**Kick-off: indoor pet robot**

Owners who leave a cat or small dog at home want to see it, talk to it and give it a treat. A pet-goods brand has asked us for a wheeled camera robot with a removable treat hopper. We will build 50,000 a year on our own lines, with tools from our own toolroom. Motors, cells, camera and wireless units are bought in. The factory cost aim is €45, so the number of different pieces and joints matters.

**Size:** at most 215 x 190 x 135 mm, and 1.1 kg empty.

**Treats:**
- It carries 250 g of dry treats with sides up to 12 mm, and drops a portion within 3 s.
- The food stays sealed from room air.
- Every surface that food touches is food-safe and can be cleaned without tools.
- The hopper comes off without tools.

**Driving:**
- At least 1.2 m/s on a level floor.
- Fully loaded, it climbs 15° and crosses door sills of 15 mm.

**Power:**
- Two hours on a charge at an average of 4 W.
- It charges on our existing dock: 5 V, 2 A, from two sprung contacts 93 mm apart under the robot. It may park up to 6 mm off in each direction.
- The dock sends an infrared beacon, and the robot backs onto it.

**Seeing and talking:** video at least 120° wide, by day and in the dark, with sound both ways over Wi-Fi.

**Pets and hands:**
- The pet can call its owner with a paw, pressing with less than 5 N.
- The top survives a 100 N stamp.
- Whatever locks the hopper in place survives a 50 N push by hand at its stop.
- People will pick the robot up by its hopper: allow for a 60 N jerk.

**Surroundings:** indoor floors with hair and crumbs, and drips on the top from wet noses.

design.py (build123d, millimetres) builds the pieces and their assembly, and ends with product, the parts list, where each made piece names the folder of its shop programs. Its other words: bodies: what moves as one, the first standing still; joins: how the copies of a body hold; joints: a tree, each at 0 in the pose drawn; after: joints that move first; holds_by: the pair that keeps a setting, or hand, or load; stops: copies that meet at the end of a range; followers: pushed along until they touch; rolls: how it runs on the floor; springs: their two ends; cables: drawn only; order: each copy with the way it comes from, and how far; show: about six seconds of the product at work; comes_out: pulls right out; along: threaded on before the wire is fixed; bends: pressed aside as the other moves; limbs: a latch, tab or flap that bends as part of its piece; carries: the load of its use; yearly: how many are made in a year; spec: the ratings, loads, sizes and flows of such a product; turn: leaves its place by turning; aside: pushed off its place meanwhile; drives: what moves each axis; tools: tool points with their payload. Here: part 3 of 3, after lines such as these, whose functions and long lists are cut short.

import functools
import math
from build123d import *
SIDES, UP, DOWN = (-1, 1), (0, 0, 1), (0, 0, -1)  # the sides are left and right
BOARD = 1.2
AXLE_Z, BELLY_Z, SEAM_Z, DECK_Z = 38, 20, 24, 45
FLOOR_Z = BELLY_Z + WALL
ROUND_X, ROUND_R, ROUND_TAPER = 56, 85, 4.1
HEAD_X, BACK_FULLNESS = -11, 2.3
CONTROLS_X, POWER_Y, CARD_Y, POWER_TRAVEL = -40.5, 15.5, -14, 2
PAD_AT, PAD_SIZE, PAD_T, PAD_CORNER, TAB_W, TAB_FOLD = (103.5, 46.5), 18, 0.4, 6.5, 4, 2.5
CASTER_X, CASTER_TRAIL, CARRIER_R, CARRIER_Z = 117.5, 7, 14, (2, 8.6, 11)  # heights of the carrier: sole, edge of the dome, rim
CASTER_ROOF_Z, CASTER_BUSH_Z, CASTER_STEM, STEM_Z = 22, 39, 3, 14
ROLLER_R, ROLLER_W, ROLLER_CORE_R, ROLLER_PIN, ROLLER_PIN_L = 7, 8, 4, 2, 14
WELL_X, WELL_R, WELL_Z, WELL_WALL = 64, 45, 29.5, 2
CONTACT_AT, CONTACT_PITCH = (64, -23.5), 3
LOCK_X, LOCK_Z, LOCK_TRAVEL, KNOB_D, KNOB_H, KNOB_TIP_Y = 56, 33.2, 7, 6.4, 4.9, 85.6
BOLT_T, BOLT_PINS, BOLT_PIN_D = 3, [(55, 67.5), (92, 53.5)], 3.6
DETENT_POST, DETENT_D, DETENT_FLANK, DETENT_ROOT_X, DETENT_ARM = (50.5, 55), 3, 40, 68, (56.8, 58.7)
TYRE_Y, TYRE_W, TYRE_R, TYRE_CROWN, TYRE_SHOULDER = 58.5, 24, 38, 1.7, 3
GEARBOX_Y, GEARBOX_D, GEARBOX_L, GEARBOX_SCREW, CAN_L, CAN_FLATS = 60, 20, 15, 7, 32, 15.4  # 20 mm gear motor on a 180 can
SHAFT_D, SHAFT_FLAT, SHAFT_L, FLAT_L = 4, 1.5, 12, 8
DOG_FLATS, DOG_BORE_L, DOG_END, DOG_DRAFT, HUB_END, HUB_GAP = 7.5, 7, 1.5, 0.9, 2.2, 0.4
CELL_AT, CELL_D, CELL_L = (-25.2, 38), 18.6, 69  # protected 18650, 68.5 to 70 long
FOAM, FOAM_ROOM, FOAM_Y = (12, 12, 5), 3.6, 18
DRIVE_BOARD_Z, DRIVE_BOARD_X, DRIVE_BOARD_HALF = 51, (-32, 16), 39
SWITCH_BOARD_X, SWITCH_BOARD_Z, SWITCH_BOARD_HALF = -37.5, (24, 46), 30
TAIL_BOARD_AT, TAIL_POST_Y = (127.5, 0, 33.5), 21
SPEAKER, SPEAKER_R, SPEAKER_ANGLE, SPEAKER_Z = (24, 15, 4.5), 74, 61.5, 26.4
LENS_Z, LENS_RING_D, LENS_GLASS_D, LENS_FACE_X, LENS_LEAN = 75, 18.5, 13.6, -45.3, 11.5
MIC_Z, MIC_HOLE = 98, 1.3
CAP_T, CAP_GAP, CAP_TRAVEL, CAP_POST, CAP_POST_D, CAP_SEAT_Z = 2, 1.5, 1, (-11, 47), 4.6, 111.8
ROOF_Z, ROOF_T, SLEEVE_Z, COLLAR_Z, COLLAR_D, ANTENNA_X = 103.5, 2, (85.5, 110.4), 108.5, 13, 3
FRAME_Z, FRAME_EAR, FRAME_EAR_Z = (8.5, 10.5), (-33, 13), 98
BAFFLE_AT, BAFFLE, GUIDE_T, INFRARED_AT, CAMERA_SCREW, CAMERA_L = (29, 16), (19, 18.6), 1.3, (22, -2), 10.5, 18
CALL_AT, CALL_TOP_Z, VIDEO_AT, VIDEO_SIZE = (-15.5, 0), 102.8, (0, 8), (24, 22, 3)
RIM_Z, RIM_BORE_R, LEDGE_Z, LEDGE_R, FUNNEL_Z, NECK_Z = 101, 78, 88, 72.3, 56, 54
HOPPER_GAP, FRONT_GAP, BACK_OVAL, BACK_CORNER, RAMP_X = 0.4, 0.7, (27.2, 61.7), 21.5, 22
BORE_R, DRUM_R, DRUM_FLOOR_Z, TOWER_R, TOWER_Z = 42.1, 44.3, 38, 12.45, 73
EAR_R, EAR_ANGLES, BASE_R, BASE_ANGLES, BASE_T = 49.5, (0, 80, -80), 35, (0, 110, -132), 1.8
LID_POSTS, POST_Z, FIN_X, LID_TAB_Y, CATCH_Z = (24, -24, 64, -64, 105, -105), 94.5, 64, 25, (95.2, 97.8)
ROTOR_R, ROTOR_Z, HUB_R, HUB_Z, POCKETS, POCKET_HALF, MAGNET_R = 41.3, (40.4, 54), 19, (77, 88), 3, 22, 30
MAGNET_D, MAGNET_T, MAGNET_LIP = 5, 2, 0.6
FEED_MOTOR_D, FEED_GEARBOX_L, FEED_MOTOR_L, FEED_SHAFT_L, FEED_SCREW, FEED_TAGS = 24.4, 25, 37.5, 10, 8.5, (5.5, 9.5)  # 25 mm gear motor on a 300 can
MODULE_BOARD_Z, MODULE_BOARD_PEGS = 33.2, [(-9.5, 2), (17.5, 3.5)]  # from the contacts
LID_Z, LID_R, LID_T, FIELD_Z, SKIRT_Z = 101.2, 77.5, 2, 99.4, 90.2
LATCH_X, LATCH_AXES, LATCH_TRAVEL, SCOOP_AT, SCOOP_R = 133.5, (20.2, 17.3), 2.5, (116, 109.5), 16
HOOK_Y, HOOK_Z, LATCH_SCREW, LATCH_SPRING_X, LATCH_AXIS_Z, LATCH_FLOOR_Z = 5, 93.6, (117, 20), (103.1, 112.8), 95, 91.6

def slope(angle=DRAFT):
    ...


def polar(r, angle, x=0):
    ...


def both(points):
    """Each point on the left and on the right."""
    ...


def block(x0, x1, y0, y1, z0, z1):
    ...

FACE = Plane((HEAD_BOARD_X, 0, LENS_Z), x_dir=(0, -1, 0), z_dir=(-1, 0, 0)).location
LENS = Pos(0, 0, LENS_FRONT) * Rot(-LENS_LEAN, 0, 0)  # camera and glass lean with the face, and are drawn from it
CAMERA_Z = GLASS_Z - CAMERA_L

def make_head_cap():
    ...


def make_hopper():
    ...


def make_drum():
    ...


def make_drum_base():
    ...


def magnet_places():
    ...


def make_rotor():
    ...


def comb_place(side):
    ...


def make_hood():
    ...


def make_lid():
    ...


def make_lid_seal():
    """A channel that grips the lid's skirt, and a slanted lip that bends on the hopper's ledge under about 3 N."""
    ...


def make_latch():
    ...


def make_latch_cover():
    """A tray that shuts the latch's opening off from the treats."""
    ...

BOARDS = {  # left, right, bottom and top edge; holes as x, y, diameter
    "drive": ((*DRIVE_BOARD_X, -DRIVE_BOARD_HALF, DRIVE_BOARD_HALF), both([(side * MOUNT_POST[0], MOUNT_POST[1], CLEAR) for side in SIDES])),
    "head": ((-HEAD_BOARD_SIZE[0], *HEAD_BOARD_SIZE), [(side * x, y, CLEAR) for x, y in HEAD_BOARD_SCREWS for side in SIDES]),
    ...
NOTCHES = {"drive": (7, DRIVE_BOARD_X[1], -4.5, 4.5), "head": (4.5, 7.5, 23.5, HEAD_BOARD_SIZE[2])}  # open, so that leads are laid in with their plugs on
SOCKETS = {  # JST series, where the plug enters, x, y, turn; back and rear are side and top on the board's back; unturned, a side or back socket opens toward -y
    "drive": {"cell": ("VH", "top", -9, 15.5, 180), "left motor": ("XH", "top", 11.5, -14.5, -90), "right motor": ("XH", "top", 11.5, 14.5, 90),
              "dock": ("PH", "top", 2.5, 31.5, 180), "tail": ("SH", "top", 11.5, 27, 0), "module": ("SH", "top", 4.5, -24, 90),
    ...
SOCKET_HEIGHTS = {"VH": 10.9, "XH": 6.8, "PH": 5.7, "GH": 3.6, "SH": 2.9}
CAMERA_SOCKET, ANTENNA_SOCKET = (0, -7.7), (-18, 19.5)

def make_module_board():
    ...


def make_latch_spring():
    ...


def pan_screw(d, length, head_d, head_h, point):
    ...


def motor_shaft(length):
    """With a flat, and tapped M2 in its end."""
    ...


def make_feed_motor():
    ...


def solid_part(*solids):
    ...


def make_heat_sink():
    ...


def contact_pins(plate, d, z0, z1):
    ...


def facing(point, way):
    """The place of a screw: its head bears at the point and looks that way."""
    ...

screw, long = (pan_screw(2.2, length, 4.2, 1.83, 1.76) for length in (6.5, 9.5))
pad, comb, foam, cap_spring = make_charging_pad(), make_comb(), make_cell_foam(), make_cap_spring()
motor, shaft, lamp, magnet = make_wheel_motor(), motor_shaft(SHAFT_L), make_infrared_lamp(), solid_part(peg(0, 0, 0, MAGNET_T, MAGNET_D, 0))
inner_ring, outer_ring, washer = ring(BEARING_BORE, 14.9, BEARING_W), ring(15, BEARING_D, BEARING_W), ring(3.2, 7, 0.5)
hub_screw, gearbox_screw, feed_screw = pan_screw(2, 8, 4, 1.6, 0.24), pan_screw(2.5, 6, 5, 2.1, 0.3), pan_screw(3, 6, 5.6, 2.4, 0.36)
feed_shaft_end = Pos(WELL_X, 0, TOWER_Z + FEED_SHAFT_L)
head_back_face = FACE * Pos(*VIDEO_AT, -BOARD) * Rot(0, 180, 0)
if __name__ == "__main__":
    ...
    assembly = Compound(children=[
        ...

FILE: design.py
        *[FACE * facing((x, y, -BOARD), DOWN) * screw for x, y, _ in BOARDS["head"][1]],  # Head board screw
        *[FACE * Pos(side * INFRARED_AT[0], INFRARED_AT[1]) * lamp for side in SIDES],  # Infrared lamp
        head_back_face * solid_part(block(-VIDEO_SIZE[0] / 2, VIDEO_SIZE[0] / 2, -VIDEO_SIZE[1] / 2, VIDEO_SIZE[1] / 2, 0, VIDEO_SIZE[2])),  # Video module-1
        head_back_face * Pos(0, 0, VIDEO_SIZE[2]) * make_heat_sink(),  # Heat sink-1
        Pos(ANTENNA_X, 0, ROOF_Z) * solid_part(block(-5, 5, -18, 18, -0.4, 0)),  # Antenna-1
        Pos(*CALL_AT, CALL_TOP_Z) * solid_part(block(-1.8, 1.7, -2.3, 2.3, -5.3, -1.7) - block(-0.85, 0.85, -1.25, 1.25, -4, 0)),  # Call switch-1
        Pos(*CALL_AT, CALL_TOP_Z) * solid_part(block(-0.8, 0.8, -1.2, 1.2, -2.5, 0)),  # Call switch stem-1
        Location() * make_head_cap(),  # Head cap-1
        *[Pos(x, y, ROOF_Z + ROOF_T) * cap_spring for x, y in both([CAP_POST])],  # Cap spring
        *[Pos(x, y, SLEEVE_Z[0] - 0.5) * washer for x, y in both([CAP_POST])],  # Cap washer
        *[facing((x, y, SLEEVE_Z[0] - 0.5), DOWN) * screw for x, y in both([CAP_POST])],  # Cap screw
        Location() * make_hopper(),  # Hopper-1
        Location() * make_drum(),  # Drum-1
        *[facing((*polar(EAR_R, a, WELL_X), NECK_Z - 2.8), DOWN) * screw for a in EAR_ANGLES],  # Drum screw
        Location() * make_drum_base(),  # Drum base-1
        *[facing((*polar(BASE_R, a, WELL_X), WELL_Z + 2.1), DOWN) * screw for a in BASE_ANGLES],  # Base screw
        Pos(WELL_X, 0, TOWER_Z) * make_feed_motor(),  # Feed motor-1
        Pos(WELL_X, 0, TOWER_Z) * motor_shaft(FEED_SHAFT_L),  # Feed motor shaft-1
        feed_shaft_end * Pos(0, 0, DOG_END) * pan_screw(2, 6, 4, 1.6, 0.24),  # Dog screw-1
        *[Pos(WELL_X + side * FEED_SCREW, 0, TOWER_Z + 2) * feed_screw for side in SIDES],  # Feed motor screw
        Pos(*CONTACT_AT, MODULE_BOARD_Z) * make_module_board(),  # Module board-1
        Pos(*CONTACT_AT, 0) * contact_pins((WELL_Z + BASE_T + 0.2, MODULE_BOARD_Z), 1.2, WELL_Z, WELL_Z + BASE_T + 0.2),  # Spring pins-1
        Location() * make_rotor(),  # Rotor-1
        *[Pos(x, y, ROTOR_Z[0] + MAGNET_LIP) * magnet for x, y in magnet_places()],  # Index magnet
        Location() * make_hood(),  # Hood-1
        *[comb_place(side) * Rot(90, 0, 0) * comb for side in SIDES],  # Comb
        Location() * make_lid(),  # Lid-1
        Location() * make_lid_seal(),  # Lid seal-1
        Location() * make_latch(),  # Latch-1
        facing((LATCH_SPRING_X[0], 0, LATCH_AXIS_Z), (1, 0, 0)) * make_latch_spring(),  # Latch spring-1
        Location() * make_latch_cover(),  # Latch cover-1
        *[facing((x, y, SKIRT_Z), DOWN) * screw for x, y in both([LATCH_SCREW])],  # Latch screw
    ])


def made(name, material, finish, **more):
    return {name: {"folder": name.lower().replace(" ", "_"), "material": material, "finish": finish, **more}}


def bought(name, finish, material, grams, **more):
    return {"bought": name, "finish": finish, "material": material, "grams": grams, **more}


def tapped(d, pitch, x, z, depth):
    return {"male": False, "d": d, "pitch": pitch, "from": [x, 0, z], "to": [x, 0, z - depth]}


def copies(name, count):
    return [f"{name}-{k + 1}" for k in range(count)]


def put(names, way=UP, travel=40, **more):
    return {"put": [names] if isinstance(names, str) else names, "from": list(way), "travel": travel, **more}


def group(name, first, *steps):
    return {"group": name, "steps": [{"put": [first] if isinstance(first, str) else first}, *steps]}


def cable(d, finish, corners, body="frame", bend=None):
    """A cable through corners, each rounded to three diameters or more."""
    points = [Vector(corner) for corner in corners]
    ways = [(b - a).normalized() for a, b in zip(points, points[1:])]
    through = [(points[0], ways[0])]
    for corner, before, after in zip(points[1:], ways, ways[1:]):
        back = (bend or 3.1 * d) * slope(before.get_angle(after) / 2)
        through += [(corner - before * back, before), (corner + after * back, after)]
    through.append((points[-1], ways[-1]))
    return {"d": d, "finish": finish, "through": [[body, [round(v, 2) for v in at], [round(v, 3) for v in way]] for at, way in through]}


def bundle(cores, d, corners):
    """Cores laid in a ring round one way."""
    points, ring_r, cables = [Vector(corner) for corner in corners], d / 2 / math.sin(math.pi / cores) + 0.02, []
    ways = [(b - a).normalized() for a, b in zip(points, points[1:])]
    for k in range(cores):
        off = Plane((0, 0, 0), z_dir=ways[0]).from_local_coords((*polar(ring_r, 360 * k / cores), 0))
        core = [points[0] + off]
        for corner, before, after in zip(points[1:], ways, ways[1:]):
            mitre = (before + after).normalized()
            core.append(corner + off - before * (off.dot(mitre) / before.dot(mitre)))
            off -= mitre * (2 * off.dot(mitre))
        cables.append(cable(d, CORE_COLOURS[k], core + [points[-1] + off]))
    return cables


def into(name, height=5, dx=0, dy=0):
    """The last two corners of a cable that comes down into a socket of the drive board."""
    series, _, x, y, _ = SOCKETS["drive"][name]
    mouth = DRIVE_BOARD_Z + BOARD + SOCKET_HEIGHTS[series]
    return [(x + dx, y + dy, mouth + height), (x + dx, y + dy, mouth)]


def on_head(x, y, z):
    return tuple((FACE * Pos(x, y, z)).position)


def into_head(name, reach=8):
    """The last two corners of a cable that goes into a socket on the head board's back."""
    series, _, x, y, _ = SOCKETS["head"][name]
    return [on_head(x, y, -BOARD - SOCKET_HEIGHTS[series] - back) for back in (reach, 0)]


def mouth(board_name, name):
    """Where the plug enters a side socket, in the board's x and y."""
    _, _, x, y, turn = SOCKETS[board_name][name]
    dx, dy = polar(2.6, turn - 90)
    return x + dx, y + dy


def harness():
    low, riser_x = FLOOR_Z + 2.5, DRIVE_BOARD_X[1] + 4  # under the well, and up between well and drive board
    cell_end, over_plug = CELL_L / 2, 11.5
    cell_x, _, cell_z = into("cell", over_plug)[0]
    (pad_x, pad_y), tab, tab_z = PAD_AT, PAD_SIZE / 2 + 2.2, FLOOR_Z + 0.5
    contact_x, contact_y = (a + b for a, b in zip(CONTACT_AT, mouth("contact", "drive")))
    tail_x, tail_y = (a + b for a, b in zip(TAIL_BOARD_AT, mouth("tail", "drive")))
    feed_x, feed_y = (a + b for a, b in zip(CONTACT_AT, mouth("module", "motor")))
    switch_x, switch_z, feed_z, tag_z = SWITCH_BOARD_X - BOARD - 1.5, SWITCH_BOARD_Z[0], MODULE_BOARD_Z + BOARD + 1.5, TOWER_Z - FEED_MOTOR_L - 1.4
    (card_u, card_v), (power_u, power_v), mic_v, notch_u = mouth("switch", "card"), mouth("switch", "drive"), MIC_Z - LENS_Z, sum(NOTCHES["head"][:2]) / 2
    card_end = into_head("card", 14)  # behind the cell's leads
    (head_x, head_y, _), (_, plug_y, _), (card_x, card_y, _) = into("head")[0], into_head("drive")[0], card_end[0]
    antenna_plug, speaker = on_head(*ANTENNA_SOCKET, -BOARD - 1), polar(SPEAKER_R, -SPEAKER_ANGLE, ROUND_X)
    camera_tail = [on_head(*(LENS * Pos(0, v, CAMERA_Z - 0.5)).position) for v in (-9, -13.3)]
    return [
        # Cell: plus and minus in AWG 20, and the thermistor
        *[cable(d, finish, [(-22 + 2.5 * k, cell_end, 42), (-22 + 2.5 * k, cell_end + 6.5, 42), (cell_x + 3.96 * k, cell_end + 6.5, cell_z), *into("cell", over_plug, 3.96 * k)])
          for d, finish, k in ((1.8, RED_WIRE, 1), (1.2, "white plastic", 0), (1.8, BLACK_WIRE, -1))],
        # Wheel motors: two leads and four for the encoder, up through the drive board's notch
        *[core for name, _, side in NAMES for core in bundle(6, 1.1, [(-side, side * 7, 46), (-side, side * 2, 46), (10, side * 2, 46), (10, side * 2, 68), *into(f"{name} motor", 9)])],
        # Charging pads
        cable(1.3, RED_WIRE, [(pad_x - tab, -pad_y, tab_z), (86, -40, low), (86, 32, low + 2.1), (riser_x + 0.6, 32, low), (riser_x + 0.6, 32, 62.9), *into("dock", dx=1)]),
        cable(1.3, BLACK_WIRE, [(pad_x, pad_y - tab, tab_z), (96, 33.8, low), (riser_x + 0.6, 33.8, low), (riser_x + 0.6, 33.8, 64.9), *into("dock", 7, dx=-1)]),
        # Tail board, module contacts, speaker
        *bundle(4, 0.8, [(tail_x, tail_y, 36.2), (117, tail_y, 36.2), (110, 22, low), (60, 26, low), (riser_x - 0.5, 26, low), (riser_x - 0.5, 26, 61.1), *into("tail", 6)]),
        *bundle(8, 0.8, [(contact_x, contact_y, low - 0.3), (contact_x - 6, contact_y, low - 0.3), (riser_x, -27, low), (riser_x, -27, 65.1), *into("module", 10)]),
        *[cable(0.9, finish, [(*speaker, 28.2 + dz), (88, -58, 28.2 + dz), (84, -47, low + dz), (50, -42, low + dz), (riser_x + 0.8 + dz, -33, low + dz),
                              (riser_x + 0.8 + dz, -33, 61 + dz), *into("speaker", 5.2 + dz, dx=-dz)]) for finish, dz in ((RED_WIRE, 0.6), (BLACK_WIRE, -0.6))],
        # Switch board to the drive board
        *bundle(2, 0.8, [(switch_x, -power_u, switch_z + power_v), (switch_x, -power_u, 52), (-35, -power_u, 59.6), *into("switch", 4.5)]),
        # The two harnesses to the head are over 150 long, so that the top can be held clear while they are plugged in; their slack then lies behind the head board
        *bundle(9, 0.6, [(switch_x, -card_u, switch_z + card_v), (switch_x, -card_u, 52), (-32, 8.5, 58), (2, 8.5, 58), (2, 14, 93), (2, 32, 93), (2, 32, 68), (card_x, card_y, 68),
                         *card_end]),
        *bundle(8, 0.8, [*into("head", 8)[::-1], (head_x, head_y, 95), (3, 6, 95), (3, 0, 64), (-5.7, plug_y, 64), *into_head("drive")]),
        # In the head: camera and microphone, round the board's edges to its back; antenna
        cable(0.3, "#c98a2b plastic", [*camera_tail, on_head(0, -17, -BOARD - 1), on_head(0, CAMERA_SOCKET[1] - 4.4, -BOARD - 1)], bend=2),
        *bundle(2, 0.6, [on_head(0, mic_v, FRAME_Z[1] + 3.3), on_head(0, mic_v, 5), on_head(notch_u, 25.4, 3), on_head(notch_u, 25.4, -10), *into_head("microphone", 6)]),
        cable(1.1, BLACK_WIRE, [antenna_plug, (antenna_plug[0], 30, antenna_plug[2]), (ANTENNA_X, 30, ROOF_Z - 1), (ANTENNA_X, 15, ROOF_Z - 0.9)]),
        # In the module: the feed motor's two leads
        *[cable(0.8, finish, [(feed_x + dx, feed_y, feed_z), (feed_x + dx, -14.3, feed_z), (WELL_X + tag, -9.5, tag_z), (WELL_X + tag, -0.2, tag_z)], "module")
          for finish, dx, tag in zip((BLACK_WIRE, RED_WIRE), (-0.5, 0.5), FEED_TAGS)],
    ]


CORE_COLOURS = [f"{colour} plastic" for colour in ("red", "black", "yellow", "green", "blue", "white", "orange", "brown", "grey")]
RED_WIRE, BLACK_WIRE = CORE_COLOURS[:2]
WHITE, BLACK, SMOKED = "#f1f1f2 plastic", "#0b0b0d plastic", "#1b2230 plastic"
FORE, AFT = (-1, 0, 0), (1, 0, 0)
LENS_FORE, LENS_AFT = ((x, 0, z) for x, z in (polar(way, -LENS_LEAN) for way in SIDES))
NAMES = [("left", 1, -1), ("right", 2, 1)]
WHEEL_MOTOR = "20 mm spur gear motor 25:1, brushed 180 can, 3.6 V 0.7 ohm, 1.4 A rated, with Hall encoder"
FEED_MOTOR = "25 mm spur gear motor 377:1, brushed 300 can, 3.6 V 0.4 A stall"
POWER_SWITCH, CALL_SWITCH = "slide switch, side lever, 12 V 0.1 A", "push switch, side push, makes at 0.5 of 1.5 mm travel, 12 V 50 mA"
LOCKS_OPEN = {f"Lock bolt-{n}": [LOCK_TRAVEL, 0, 0] for _, n, _ in NAMES}
LID_HINGE, LID_TILT = [HEAD_X + BACK_OVAL[0] + 0.3, 0, CATCH_Z[1] - 0.5], 5

product = {
    "name": "Pet camera robot with treat hopper",
    "yearly": 50000,
    # Hopper, drum, drum base, rotor, hood, combs, lid, seal, latch cover, body shell and belly pan are of food-contact grades, named by their polymers only
    "pieces": {
        **made("Belly pan", "PC-ABS", WHITE), **made("Body shell", "PC-ABS", WHITE), **made("Tail window", "PC", BLACK),
        **made("Charging pad", "brass C260", "nickel", set=True), **made("Card cover", "TPE", WHITE), **made("Power slider", "ABS", WHITE),
        **made("Cell foam", "foam", "black foam"), **made("Lock bolt", "acetal (POM)", WHITE), **made("Lock knob", "acetal (POM)", WHITE),
        **made("Motor mount", "PC-ABS", "dark grey plastic"), **made("Drive dog", "zinc", "zinc"),
        **made("Wheel hub", "ABS", WHITE), **made("Tyre", "TPE", "black rubber"), **made("Wheel cover", "PC-ABS", WHITE),
        **made("Caster carrier", "acetal (POM)", BLACK), **made("Caster stem", "stainless steel 304", "stainless steel"),
        **made("Roller core", "PA6", BLACK), **made("Roller tread", "TPU", "black rubber"),
        **made("Visor", "PC", BLACK), **made("Head cap", "PC-ABS", WHITE), **made("Head frame", "ABS", BLACK), **made("Lens ring", "ABS", "#2a2a2d plastic"),
        **made("Heart light", "PC", "#14dc14 plastic"), **made("Shutter light", "PC", "#e02020 plastic"), **made("Mic boot", "silicone", "black rubber"),
        **made("Cap spring", "stainless steel 304", "stainless steel"), **made("Latch spring", "stainless steel 304", "stainless steel"),
        **made("Hopper", "copolyester", SMOKED), **made("Drum", "PC-ABS", WHITE), **made("Drum base", "PC-ABS", WHITE), **made("Rotor", "acetal (POM)", WHITE, set=True),
        **made("Hood", "ABS", WHITE), **made("Comb", "silicone", "dark grey rubber"),
        **made("Lid", "ABS", WHITE), **made("Lid seal", "silicone", "light grey rubber"), **made("Latch", "ABS", WHITE), **made("Latch cover", "ABS", WHITE),
        **{name: entry for kind in BOARDS for name, entry in made(f"{kind.title()} board", "FR4", "green plastic").items()},
        **{name: {"bought": "TAPPING 2.2x9.5"} for name in ("Case screw", "Mount screw", "Head screw")},
        **{name: {"bought": "TAPPING 2.2x6.5"} for name in ("Drive board screw", "Tail board screw", "Frame screw", "Camera screw", "Head board screw", "Cap screw",
                                                            "Drum screw", "Base screw")},
        "Latch screw": {"bought": "TAPPING 2.2x6.5", "finish": "stainless steel"},  # the heads face the treats
        # The machine screws have a locking patch on their threads
        "Hub screw": {"bought": "ISO7045 M2x8"}, "Dog screw": {"bought": "ISO7045 M2x6"}, "Gearbox screw": {"bought": "ISO7045 M2.5x6"}, "Feed motor screw": {"bought": "ISO7045 M3x6"},
        "Cap washer": {"bought": "ISO7089 M3"}, "Roller pin": {"bought": "ISO2338 2x14"},
        "Bearing inner ring": {"bought": "BEARING 6801"}, "Bearing outer ring": {"bought": "BEARING 6801"}, "Index magnet": {"bought": "MAGNET 5x2"},
        "Wheel motor": bought(WHEEL_MOTOR, "zinc steel", "steel", 44, threads=[tapped(2.5, 0.45, side * GEARBOX_SCREW, 0, 4.5) for side in SIDES]),
        "Wheel motor shaft": bought(WHEEL_MOTOR, "steel", "steel", 1.4, threads=[tapped(2, 0.4, 0, SHAFT_L, 6)]),
        "Feed motor": bought(FEED_MOTOR, "zinc steel", "steel", 66, threads=[tapped(3, 0.5, side * FEED_SCREW, 0, 5) for side in SIDES]),
        "Feed motor shaft": bought(FEED_MOTOR, "steel", "steel", 1.2, threads=[tapped(2, 0.4, 0, FEED_SHAFT_L, 6)]),
        "Cell": bought("Li-ion 18650 battery pack 3.6 V 3350 mAh 8 A, with protection and thermistor", "#2b62c9 plastic", "steel", 49),
        "Speaker": bought("box speaker 24 x 15, 4 ohm 2 W", BLACK, "ABS", 4),
        "Camera": bought("camera module 5 MP, M12 lens 135 degrees, dual-pass filter for daylight and 850 nm, 3.3 V 0.3 W", BLACK, "ABS", 6),
        "Infrared lamp": bought("infrared LED 5 mm, 850 nm, 120 degrees, 100 mA, on a spacer", "clear", "PC", 0.4),
        "Lens glass": bought("cover glass 13.6 x 0.7", "clear", "glass", 0.3),
        "Microphone": bought("electret microphone 4 x 2.7", "aluminium", "aluminium", 0.2),
        "Video module": bought("video and dual-band Wi-Fi module 24 x 22, 3.3 V 1.2 W", "nickel", "steel", 4),
        "Heat sink": bought("stick-on heat sink 20 x 20 x 6", "aluminium", "aluminium", 3.5),
        "Antenna": bought("adhesive film antenna 36 x 10, 2.4 and 5 GHz", BLACK, "PET", 0.5),
        "Power switch": bought(POWER_SWITCH, "nickel", "steel", 0.3), "Power switch lever": bought(POWER_SWITCH, BLACK, "PA6", 0.05),
        "Call switch": bought(CALL_SWITCH, "nickel", "steel", 0.2), "Call switch stem": bought(CALL_SWITCH, BLACK, "PA6", 0.02),
        "Contact block": bought("target connector 2 x 4, 3 mm pitch, 2 A", "gold", "brass", 0.6),
        "Spring pins": bought("spring-pin connector 2 x 4, 3 mm pitch, 2 A", "gold", "brass", 0.6),
    },
    "bodies": {
        "frame": ["Belly pan-1", "Body shell-1"],
        **{f"{name} wheel": [f"{piece}-{n}" for piece in ("Wheel hub", "Tyre", "Wheel cover", "Hub screw", "Drive dog", "Wheel motor shaft", "Bearing inner ring")] for name, n, _ in NAMES},
        **{f"{name} lock": [f"Lock bolt-{n}", f"Lock knob-{n}"] for name, n, _ in NAMES},
        "caster": ["Caster carrier-1", "Caster stem-1", "Roller pin-1"],
        "roller": ["Roller core-1", "Roller tread-1"],
        "power slider": ["Power slider-1", "Power switch lever-1"],
        "cap": ["Head cap-1", *copies("Cap washer", 2), *copies("Cap screw", 2)],
        "call stem": ["Call switch stem-1"],
        "module": ["Hopper-1", "Drum-1", "Drum base-1", "Feed motor-1", "Module board-1", "Spring pins-1", "Hood-1", *copies("Comb", 2), *copies("Drum screw", 3),
                   *copies("Base screw", 3), *copies("Feed motor screw", 2)],
        "rotor": ["Rotor-1", "Feed motor shaft-1", "Drive dog-3", "Dog screw-1", *copies("Index magnet", POCKETS)],
        "lid": ["Lid-1", "Lid seal-1", "Latch cover-1", "Latch spring-1", *copies("Latch screw", 2)],
        "latch": ["Latch-1"],
    },
    "joins": [
        *[join for _, n, _ in NAMES for join in (
            [f"Tyre-{n}", f"Wheel hub-{n}", "press"], [f"Wheel cover-{n}", f"Wheel hub-{n}", "snap"], [f"Bearing inner ring-{n}", f"Wheel hub-{n}", "press"],
            [f"Bearing outer ring-{n}", f"Motor mount-{n}", "press"], [f"Lock knob-{n}", f"Lock bolt-{n}", "snap"], [f"Charging pad-{n}", "Belly pan-1", "stake"],
            [f"Comb-{n}", "Hood-1", "press"], [f"Cell foam-{n}", "Drive board-1", "glue"], [f"Infrared lamp-{n}", "Head board-1", "solder"])],
        ["Card cover-1", "Belly pan-1", "press"], ["Cell foam-3", "Belly pan-1", "glue"], ["Tail window-1", "Body shell-1", "snap"],
        ["Power switch-1", "Switch board-1", "solder"], ["Call switch-1", "Head board-1", "solder"], ["Video module-1", "Head board-1", "solder"],
        ["Contact block-1", "Contact board-1", "solder"], ["Spring pins-1", "Module board-1", "solder"],
        ["Roller pin-1", "Caster carrier-1", "press"], ["Caster stem-1", "Caster carrier-1", "press"], ["Roller tread-1", "Roller core-1", "overmould"],
        ["Heart light-1", "Visor-1", "glue"], ["Shutter light-1", "Visor-1", "glue"], ["Mic boot-1", "Head frame-1", "press"], ["Microphone-1", "Mic boot-1", "press"],
        ["Lens ring-1", "Visor-1", "glue"], ["Lens glass-1", "Lens ring-1", "glue"], ["Heat sink-1", "Video module-1", "glue"], ["Antenna-1", "Visor-1", "glue"],
        ["Rotor-1", "Drive dog-3", "rests"], ["Hood-1", "Hopper-1", "press"], *[["Rotor-1", name, "stake"] for name in copies("Index magnet", POCKETS)], ["Lid seal-1", "Lid-1", "press"],
    ],
    "joints": [
        *[{"name": f"{name} wheel", "type": "hinge", "on": "frame", "moves": f"{name} wheel", "at": [0, side * (TYRE_Y + TYRE_W / 2), AXLE_Z], "axis": [0, -1, 0]} for name, _, side in NAMES],
        {"name": "caster swivel", "type": "hinge", "on": "frame", "moves": "caster", "at": [CASTER_X, 0, CASTER_ROOF_Z], "axis": UP},
        {"name": "caster roller", "type": "hinge", "on": "caster", "moves": "roller", "at": [CASTER_X + CASTER_TRAIL, 0, ROLLER_R], "axis": [0, -1, 0]},
        *[{"name": f"{name} lock", "type": "slide", "on": "frame", "moves": f"{name} lock", "at": [LOCK_X, side * BOLT_PINS[0][1], LOCK_Z], "axis": AFT, "range": [0, LOCK_TRAVEL],
           "holds_by": [f"Lock bolt-{n}", "Belly pan-1"]} for name, n, side in NAMES],
        {"name": "power", "type": "slide", "on": "frame", "moves": "power slider", "at": [CONTROLS_X, POWER_Y, FLOOR_Z], "axis": [0, -1, 0], "range": [0, POWER_TRAVEL],
         "holds_by": ["Power switch lever-1", "Power switch-1"]},
        {"name": "call button", "type": "slide", "on": "frame", "moves": "cap", "at": [CAP_POST[0], 0, ROOF_Z], "axis": DOWN, "range": [0, CAP_TRAVEL]},
        {"name": "call switch", "type": "slide", "on": "frame", "moves": "call stem", "at": [*CALL_AT, CALL_TOP_Z], "axis": DOWN, "range": [0, CAP_TRAVEL]},
        # The module lies in its well by its weight, and the two lock bolts hold it there
        {"name": "module", "type": "slide", "on": "frame", "moves": "module", "at": [WELL_X, 0, WELL_Z], "axis": UP, "range": [0, 60], "comes_out": True, "holds_by": "hand",
         "after": {"left lock": LOCK_TRAVEL, "right lock": LOCK_TRAVEL}},
        {"name": "rotor", "type": "hinge", "on": "module", "moves": "rotor", "at": [WELL_X, 0, TOWER_Z], "axis": UP},
        # The lid has no hinge: its latch holds it shut; freed, it tilts on its two tabs and is then lifted right off. The joint is that tilt only
        {"name": "lid", "type": "hinge", "on": "module", "moves": "lid", "at": LID_HINGE, "axis": [0, -1, 0], "range": [0, LID_TILT], "holds_by": "hand", "after": {"latch": LATCH_TRAVEL}},
        {"name": "latch", "type": "slide", "on": "lid", "moves": "latch", "at": [LATCH_SCREW[0], 0, LATCH_AXIS_Z], "axis": FORE, "range": [0, LATCH_TRAVEL]},
    ],
    "stops": [*[{"joint": f"{name} lock", "at": at, "between": [f"Lock bolt-{n}", "Belly pan-1"]} for name, n, _ in NAMES for at in (0, LOCK_TRAVEL)],
              {"joint": "call button", "at": 0, "between": ["Cap washer-1", "Visor-1"]}, {"joint": "call button", "at": CAP_TRAVEL, "between": ["Head cap-1", "Visor-1"]}],
    "limbs": [{"name": f"{name} detent", "of": f"Lock bolt-{n}", "box": [[43, 53.6, -2], [DETENT_ROOT_X - 2, 59.5, 2]], "at": [DETENT_ROOT_X - 2, side * sum(DETENT_ARM) / 2, LOCK_Z],
               "axis": [0, 0, -side], "range": [0, 9]} for name, n, side in NAMES],
    "followers": [{"joint": "call switch", "between": ["Call switch stem-1", "Head cap-1"], "toward": -1},
                  *[{"joint": f"{name} detent", "between": [f"{name} detent", "Belly pan-1"], "toward": -1} for name, n, _ in NAMES]],
    "bends": [["Lid seal-1", "Hopper-1"]],
    "springs": [*[{"copy": f"Cap spring-{n}", "from": ["frame", [CAP_POST[0], side * CAP_POST[1], ROOF_Z + ROOF_T]], "to": ["cap", [CAP_POST[0], side * CAP_POST[1], CAP_SEAT_Z]]} for _, n, side in NAMES],
                {"copy": "Latch spring-1", "from": ["lid", [LATCH_SPRING_X[0], 0, LATCH_AXIS_Z]], "to": ["latch", [LATCH_SPRING_X[1], 0, LATCH_AXIS_Z]]}],
    # Wheels: 9400 rpm through 25:1 gives 376 rpm, 1.5 m/s. At 3.55 mN m an ampere, 0.15 A idle and 75%, 1.35 A gives 0.08 N m, and the bridge's limit of 2.2 A gives 0.14 N m.
    # Rotor: 3300 rpm through 377:1 gives 8.7 rpm, a portion in 2.3 s; 2 mN m at stall gives 0.35 N m, against 0.12 N m for treats and combs.
    "drives": [*[{"joint": f"{name} wheel", "by": [f"Wheel motor-{n}", f"Wheel motor shaft-{n}"], "rated": 0.08, "peak": 0.14, "speed": 2260} for name, n, _ in NAMES],
               {"joint": "rotor", "by": ["Feed motor-1", "Feed motor shaft-1"], "rated": 0.14, "peak": 0.35, "speed": 52}],
    "tools": [{"on": "Hopper-1", "at": [WELL_X, 0, 70], "payload_kg": 0.25}],
    "rolls": {"along": FORE, "wheels": [["left wheel", "Tyre-1"], ["right wheel", "Tyre-2"], ["caster roller", "Roller tread-1"]]},
    "carries": [{"on": ["Hopper-1"], "newtons": 2.5}],
    # Rails: the cell (3.6 V, 8 A, with its own protection) gives 5.9 A at most, through a 10 A plug and the 6.3 A fuse F1. The power slider works the load switches Q1 and Q2; off, it cuts all drives.
    #   Dock 5 V 2 A: pads, two leads, polarity guard Q5, single-cell charger U1 (4.2 V, 2 A). Docked, U1 feeds VSYS from the dock, so that the cell's charge ends.
    #   VMOT 3.6 V 4.4 A: the cell through Q1, for the wheels only. VSYS 3.6 V 1.5 A: U1 through Q2, for converter, regulator, amplifier and module.
    #   Head 3.3 V 0.8 A: buck-boost converter U3, which holds it while the wheels pull the cell down to 2.5 V (video module, camera, card, lamps).
    #   3.3 V 0.1 A: regulator U8 (controller, motion sensor, encoders, dock receivers, which all work down to 2.5 V).
    #   VMOD 3.6 V 0.5 A: VSYS through Q3, to the module's contacts.
    # Wheel motors: bridges U2 and U6 (4 A, limited to 2.2 A by their shunts), and their Hall encoders to the controller, by six cores and a 3 A plug each. The bridges short the motors to brake.
    # Feed motor (0.4 A stall): bridge U1 on the module board, two leads; the controller reads its current at a shunt, and turns the rotor back when it stalls.
    # Rotor index: Hall switch on the module board, through the contacts and their harness. Knocks, tilt and lifting: motion sensor U7, which stops the wheels.
    # Speaker: amplifier U5, two leads. Dock receivers: tail harness. Camera, microphone, antenna, lamps, call switch: video module on the head board.
    # Card socket and reset button: nine cores from the switch board to the head board. There is no fan, brake or stop button.
    # Each lead is soldered at its unit and ends in a keyed plug. The plugs are left undrawn
    # They go in once their board is screwed down; the head's two harnesses are plugged into the belly's boards before the top is lowered, and the cell's plug last.
    "cables": harness(),
    "order": [
        {"put": ["Belly pan-1"]}, put(copies("Charging pad", 2), DOWN, 10), put("Card cover-1", DOWN, 10), put("Power slider-1"),
        group("roller", "Roller core-1", put("Roller tread-1", (0, 1, 0), 20)),
        group("caster", "Caster carrier-1", put("@roller", DOWN, 25), put("Roller pin-1", (0, 1, 0), 30)),
        put("@caster", DOWN), put("Caster stem-1"),
        group("switches", "Switch board-1", put(["Power switch-1", "Power switch lever-1"], FORE, 10)), put("@switches"),
        group("contacts", "Contact board-1", put("Contact block-1", UP, 10)), put("@contacts"),
        put("Cell foam-3", (0, 1, 0), 10), {"put": ["Cell-1"], "path": [[0, 0, 10], [0, FOAM[2] - FOAM_ROOM + 0.1, 0], [0, 0, 30]]},
        *[step for _, n, side in NAMES for step in (
            group(f"drive {n}", f"Motor mount-{n}", put([f"Wheel motor-{n}", f"Wheel motor shaft-{n}"], (0, -side, 0), 50), put(copies("Gearbox screw", 2 * n)[-2:], (0, side, 0), 25),
                  put([f"Bearing inner ring-{n}", f"Bearing outer ring-{n}"], (0, side, 0), 20), put(f"Drive dog-{n}", (0, side, 0), 20)),
            put(f"@drive {n}"))],
        put(copies("Mount screw", 4)),
        group("controller", "Drive board-1", put(copies("Cell foam", 2), DOWN, 10)), put("@controller"), put(copies("Drive board screw", 4)),
        put("Tail board-1"), put(copies("Tail board screw", 2)), put("Speaker-1"), put(copies("Lock bolt", 2)),
        group("video", "Head board-1", put(["Call switch-1", "Call switch stem-1"], AFT, 10), put("Video module-1", AFT, 10), put(copies("Infrared lamp", 2), FORE, 10),
              put("Heat sink-1", AFT, 10)),
        group("microphone", "Mic boot-1", put("Microphone-1", AFT, 10)),
        group("optics", "Head frame-1", put("@microphone", FORE, 10), put("Camera-1", LENS_AFT, 30), put(copies("Camera screw", 2), LENS_AFT, 20),
              put("@video", AFT, 20), put(copies("Head board screw", 4), AFT, 20)),
        group("lens", "Lens ring-1", put("Lens glass-1", LENS_FORE, 10)),
        group("head", "Visor-1", *[{"put": names, "path": [[5, 0, 0], [0, 0, -60]]} for names in (["Heart light-1", "Shutter light-1"], ["@optics"])],
              put(copies("Frame screw", 2), DOWN, 60), put("@lens", FORE, 15), put("Antenna-1", DOWN, 60),
              put(copies("Cap spring", 2)), put("Head cap-1"), put(copies("Cap washer", 2), DOWN), put(copies("Cap screw", 2), DOWN)),
        group("top", "Body shell-1", put("Tail window-1", AFT, 30), put("@head", UP, 60), put(copies("Head screw", 4), DOWN, 70)),
        put("@top", UP, 60, aside=LOCKS_OPEN), put(copies("Case screw", 6), DOWN, 45),
        *[step for _, n, side in NAMES for step in (
            put(f"Lock knob-{n}", (0, side, 0), 20), group(f"wheel {n}", f"Wheel hub-{n}", put(f"Tyre-{n}", (0, side, 0), 30)),
            put(f"@wheel {n}", (0, side, 0)), put(f"Hub screw-{n}", (0, side, 0)), put(f"Wheel cover-{n}", (0, side, 0), 25))],
        group("module electrics", "Module board-1", put("Spring pins-1", DOWN, 10)),
        group("rotor", "Rotor-1", put(copies("Index magnet", POCKETS), DOWN, 10)),
        group("drum", "Drum-1", put(["Feed motor-1", "Feed motor shaft-1"], DOWN, 55), put(copies("Feed motor screw", 2)), put("Drive dog-3", UP, 15), put("Dog screw-1", UP, 15),
              put("@module electrics", DOWN, 15), put("Drum base-1", DOWN, 15), put(copies("Base screw", 3), DOWN, 15)),
        group("hood", "Hood-1", put(copies("Comb", 2), DOWN, 20)),
        group("lid", "Lid-1", put("Latch-1", DOWN, 15), put("Latch spring-1", DOWN, 10),
              put("Latch cover-1", DOWN, 15), put(copies("Latch screw", 2), DOWN, 15), put("Lid seal-1", DOWN, 10)),
        group("module", "Hopper-1", put("@drum", DOWN, 50), put(copies("Drum screw", 3), DOWN, 30), put("@rotor", UP, 70), put("@hood", UP, 50),
              {"put": ["@lid"], "turn": {"at": LID_HINGE, "axis": [0, -1, 0], "angle": LID_TILT}, "path": [[1.25, 0, 0.1], [0, 0, 30]],
               "aside": {"Latch-1": [-LATCH_TRAVEL, 0, 0]}}),
        put("@module", UP, 95, aside={**LOCKS_OPEN, **{f"Lock knob-{n}": [LOCK_TRAVEL, 0, 0] for _, n, _ in NAMES}}),
    ],
    "show": [{"light": True, "move": {"call button": CAP_TRAVEL}, "seconds": 0.3}, {"move": {"call button": 0}, "seconds": 0.2},
             {"move": {"roll": 240}, "seconds": 1.5}, {"move": {"rotor": 240}, "seconds": 1.2},
             {"move": {"roll": 120, "caster swivel": 180}, "seconds": 1},
             {"move": {"left lock": LOCK_TRAVEL, "right lock": LOCK_TRAVEL}, "seconds": 0.4}, {"move": {"module": 60}, "seconds": 0.8},
             {"move": {"latch": LATCH_TRAVEL}, "seconds": 0.2}, {"move": {"lid": LID_TILT}, "seconds": 0.4}],
    "spec": {"size": [192, 171.3, 120], "grams": 885, "volts": 3.6, "watts": 4, "run_hours": 2,
             # A paw on the cap, a thumb on a lock at its stop, and the robot jerked up by its hopper
             "loads": [{"on": "Head cap-1", "newtons": 100, "way": DOWN}, {"joint": "left lock", "newtons": 50}, {"on": "Hopper-1", "newtons": 60, "way": UP}]},
}
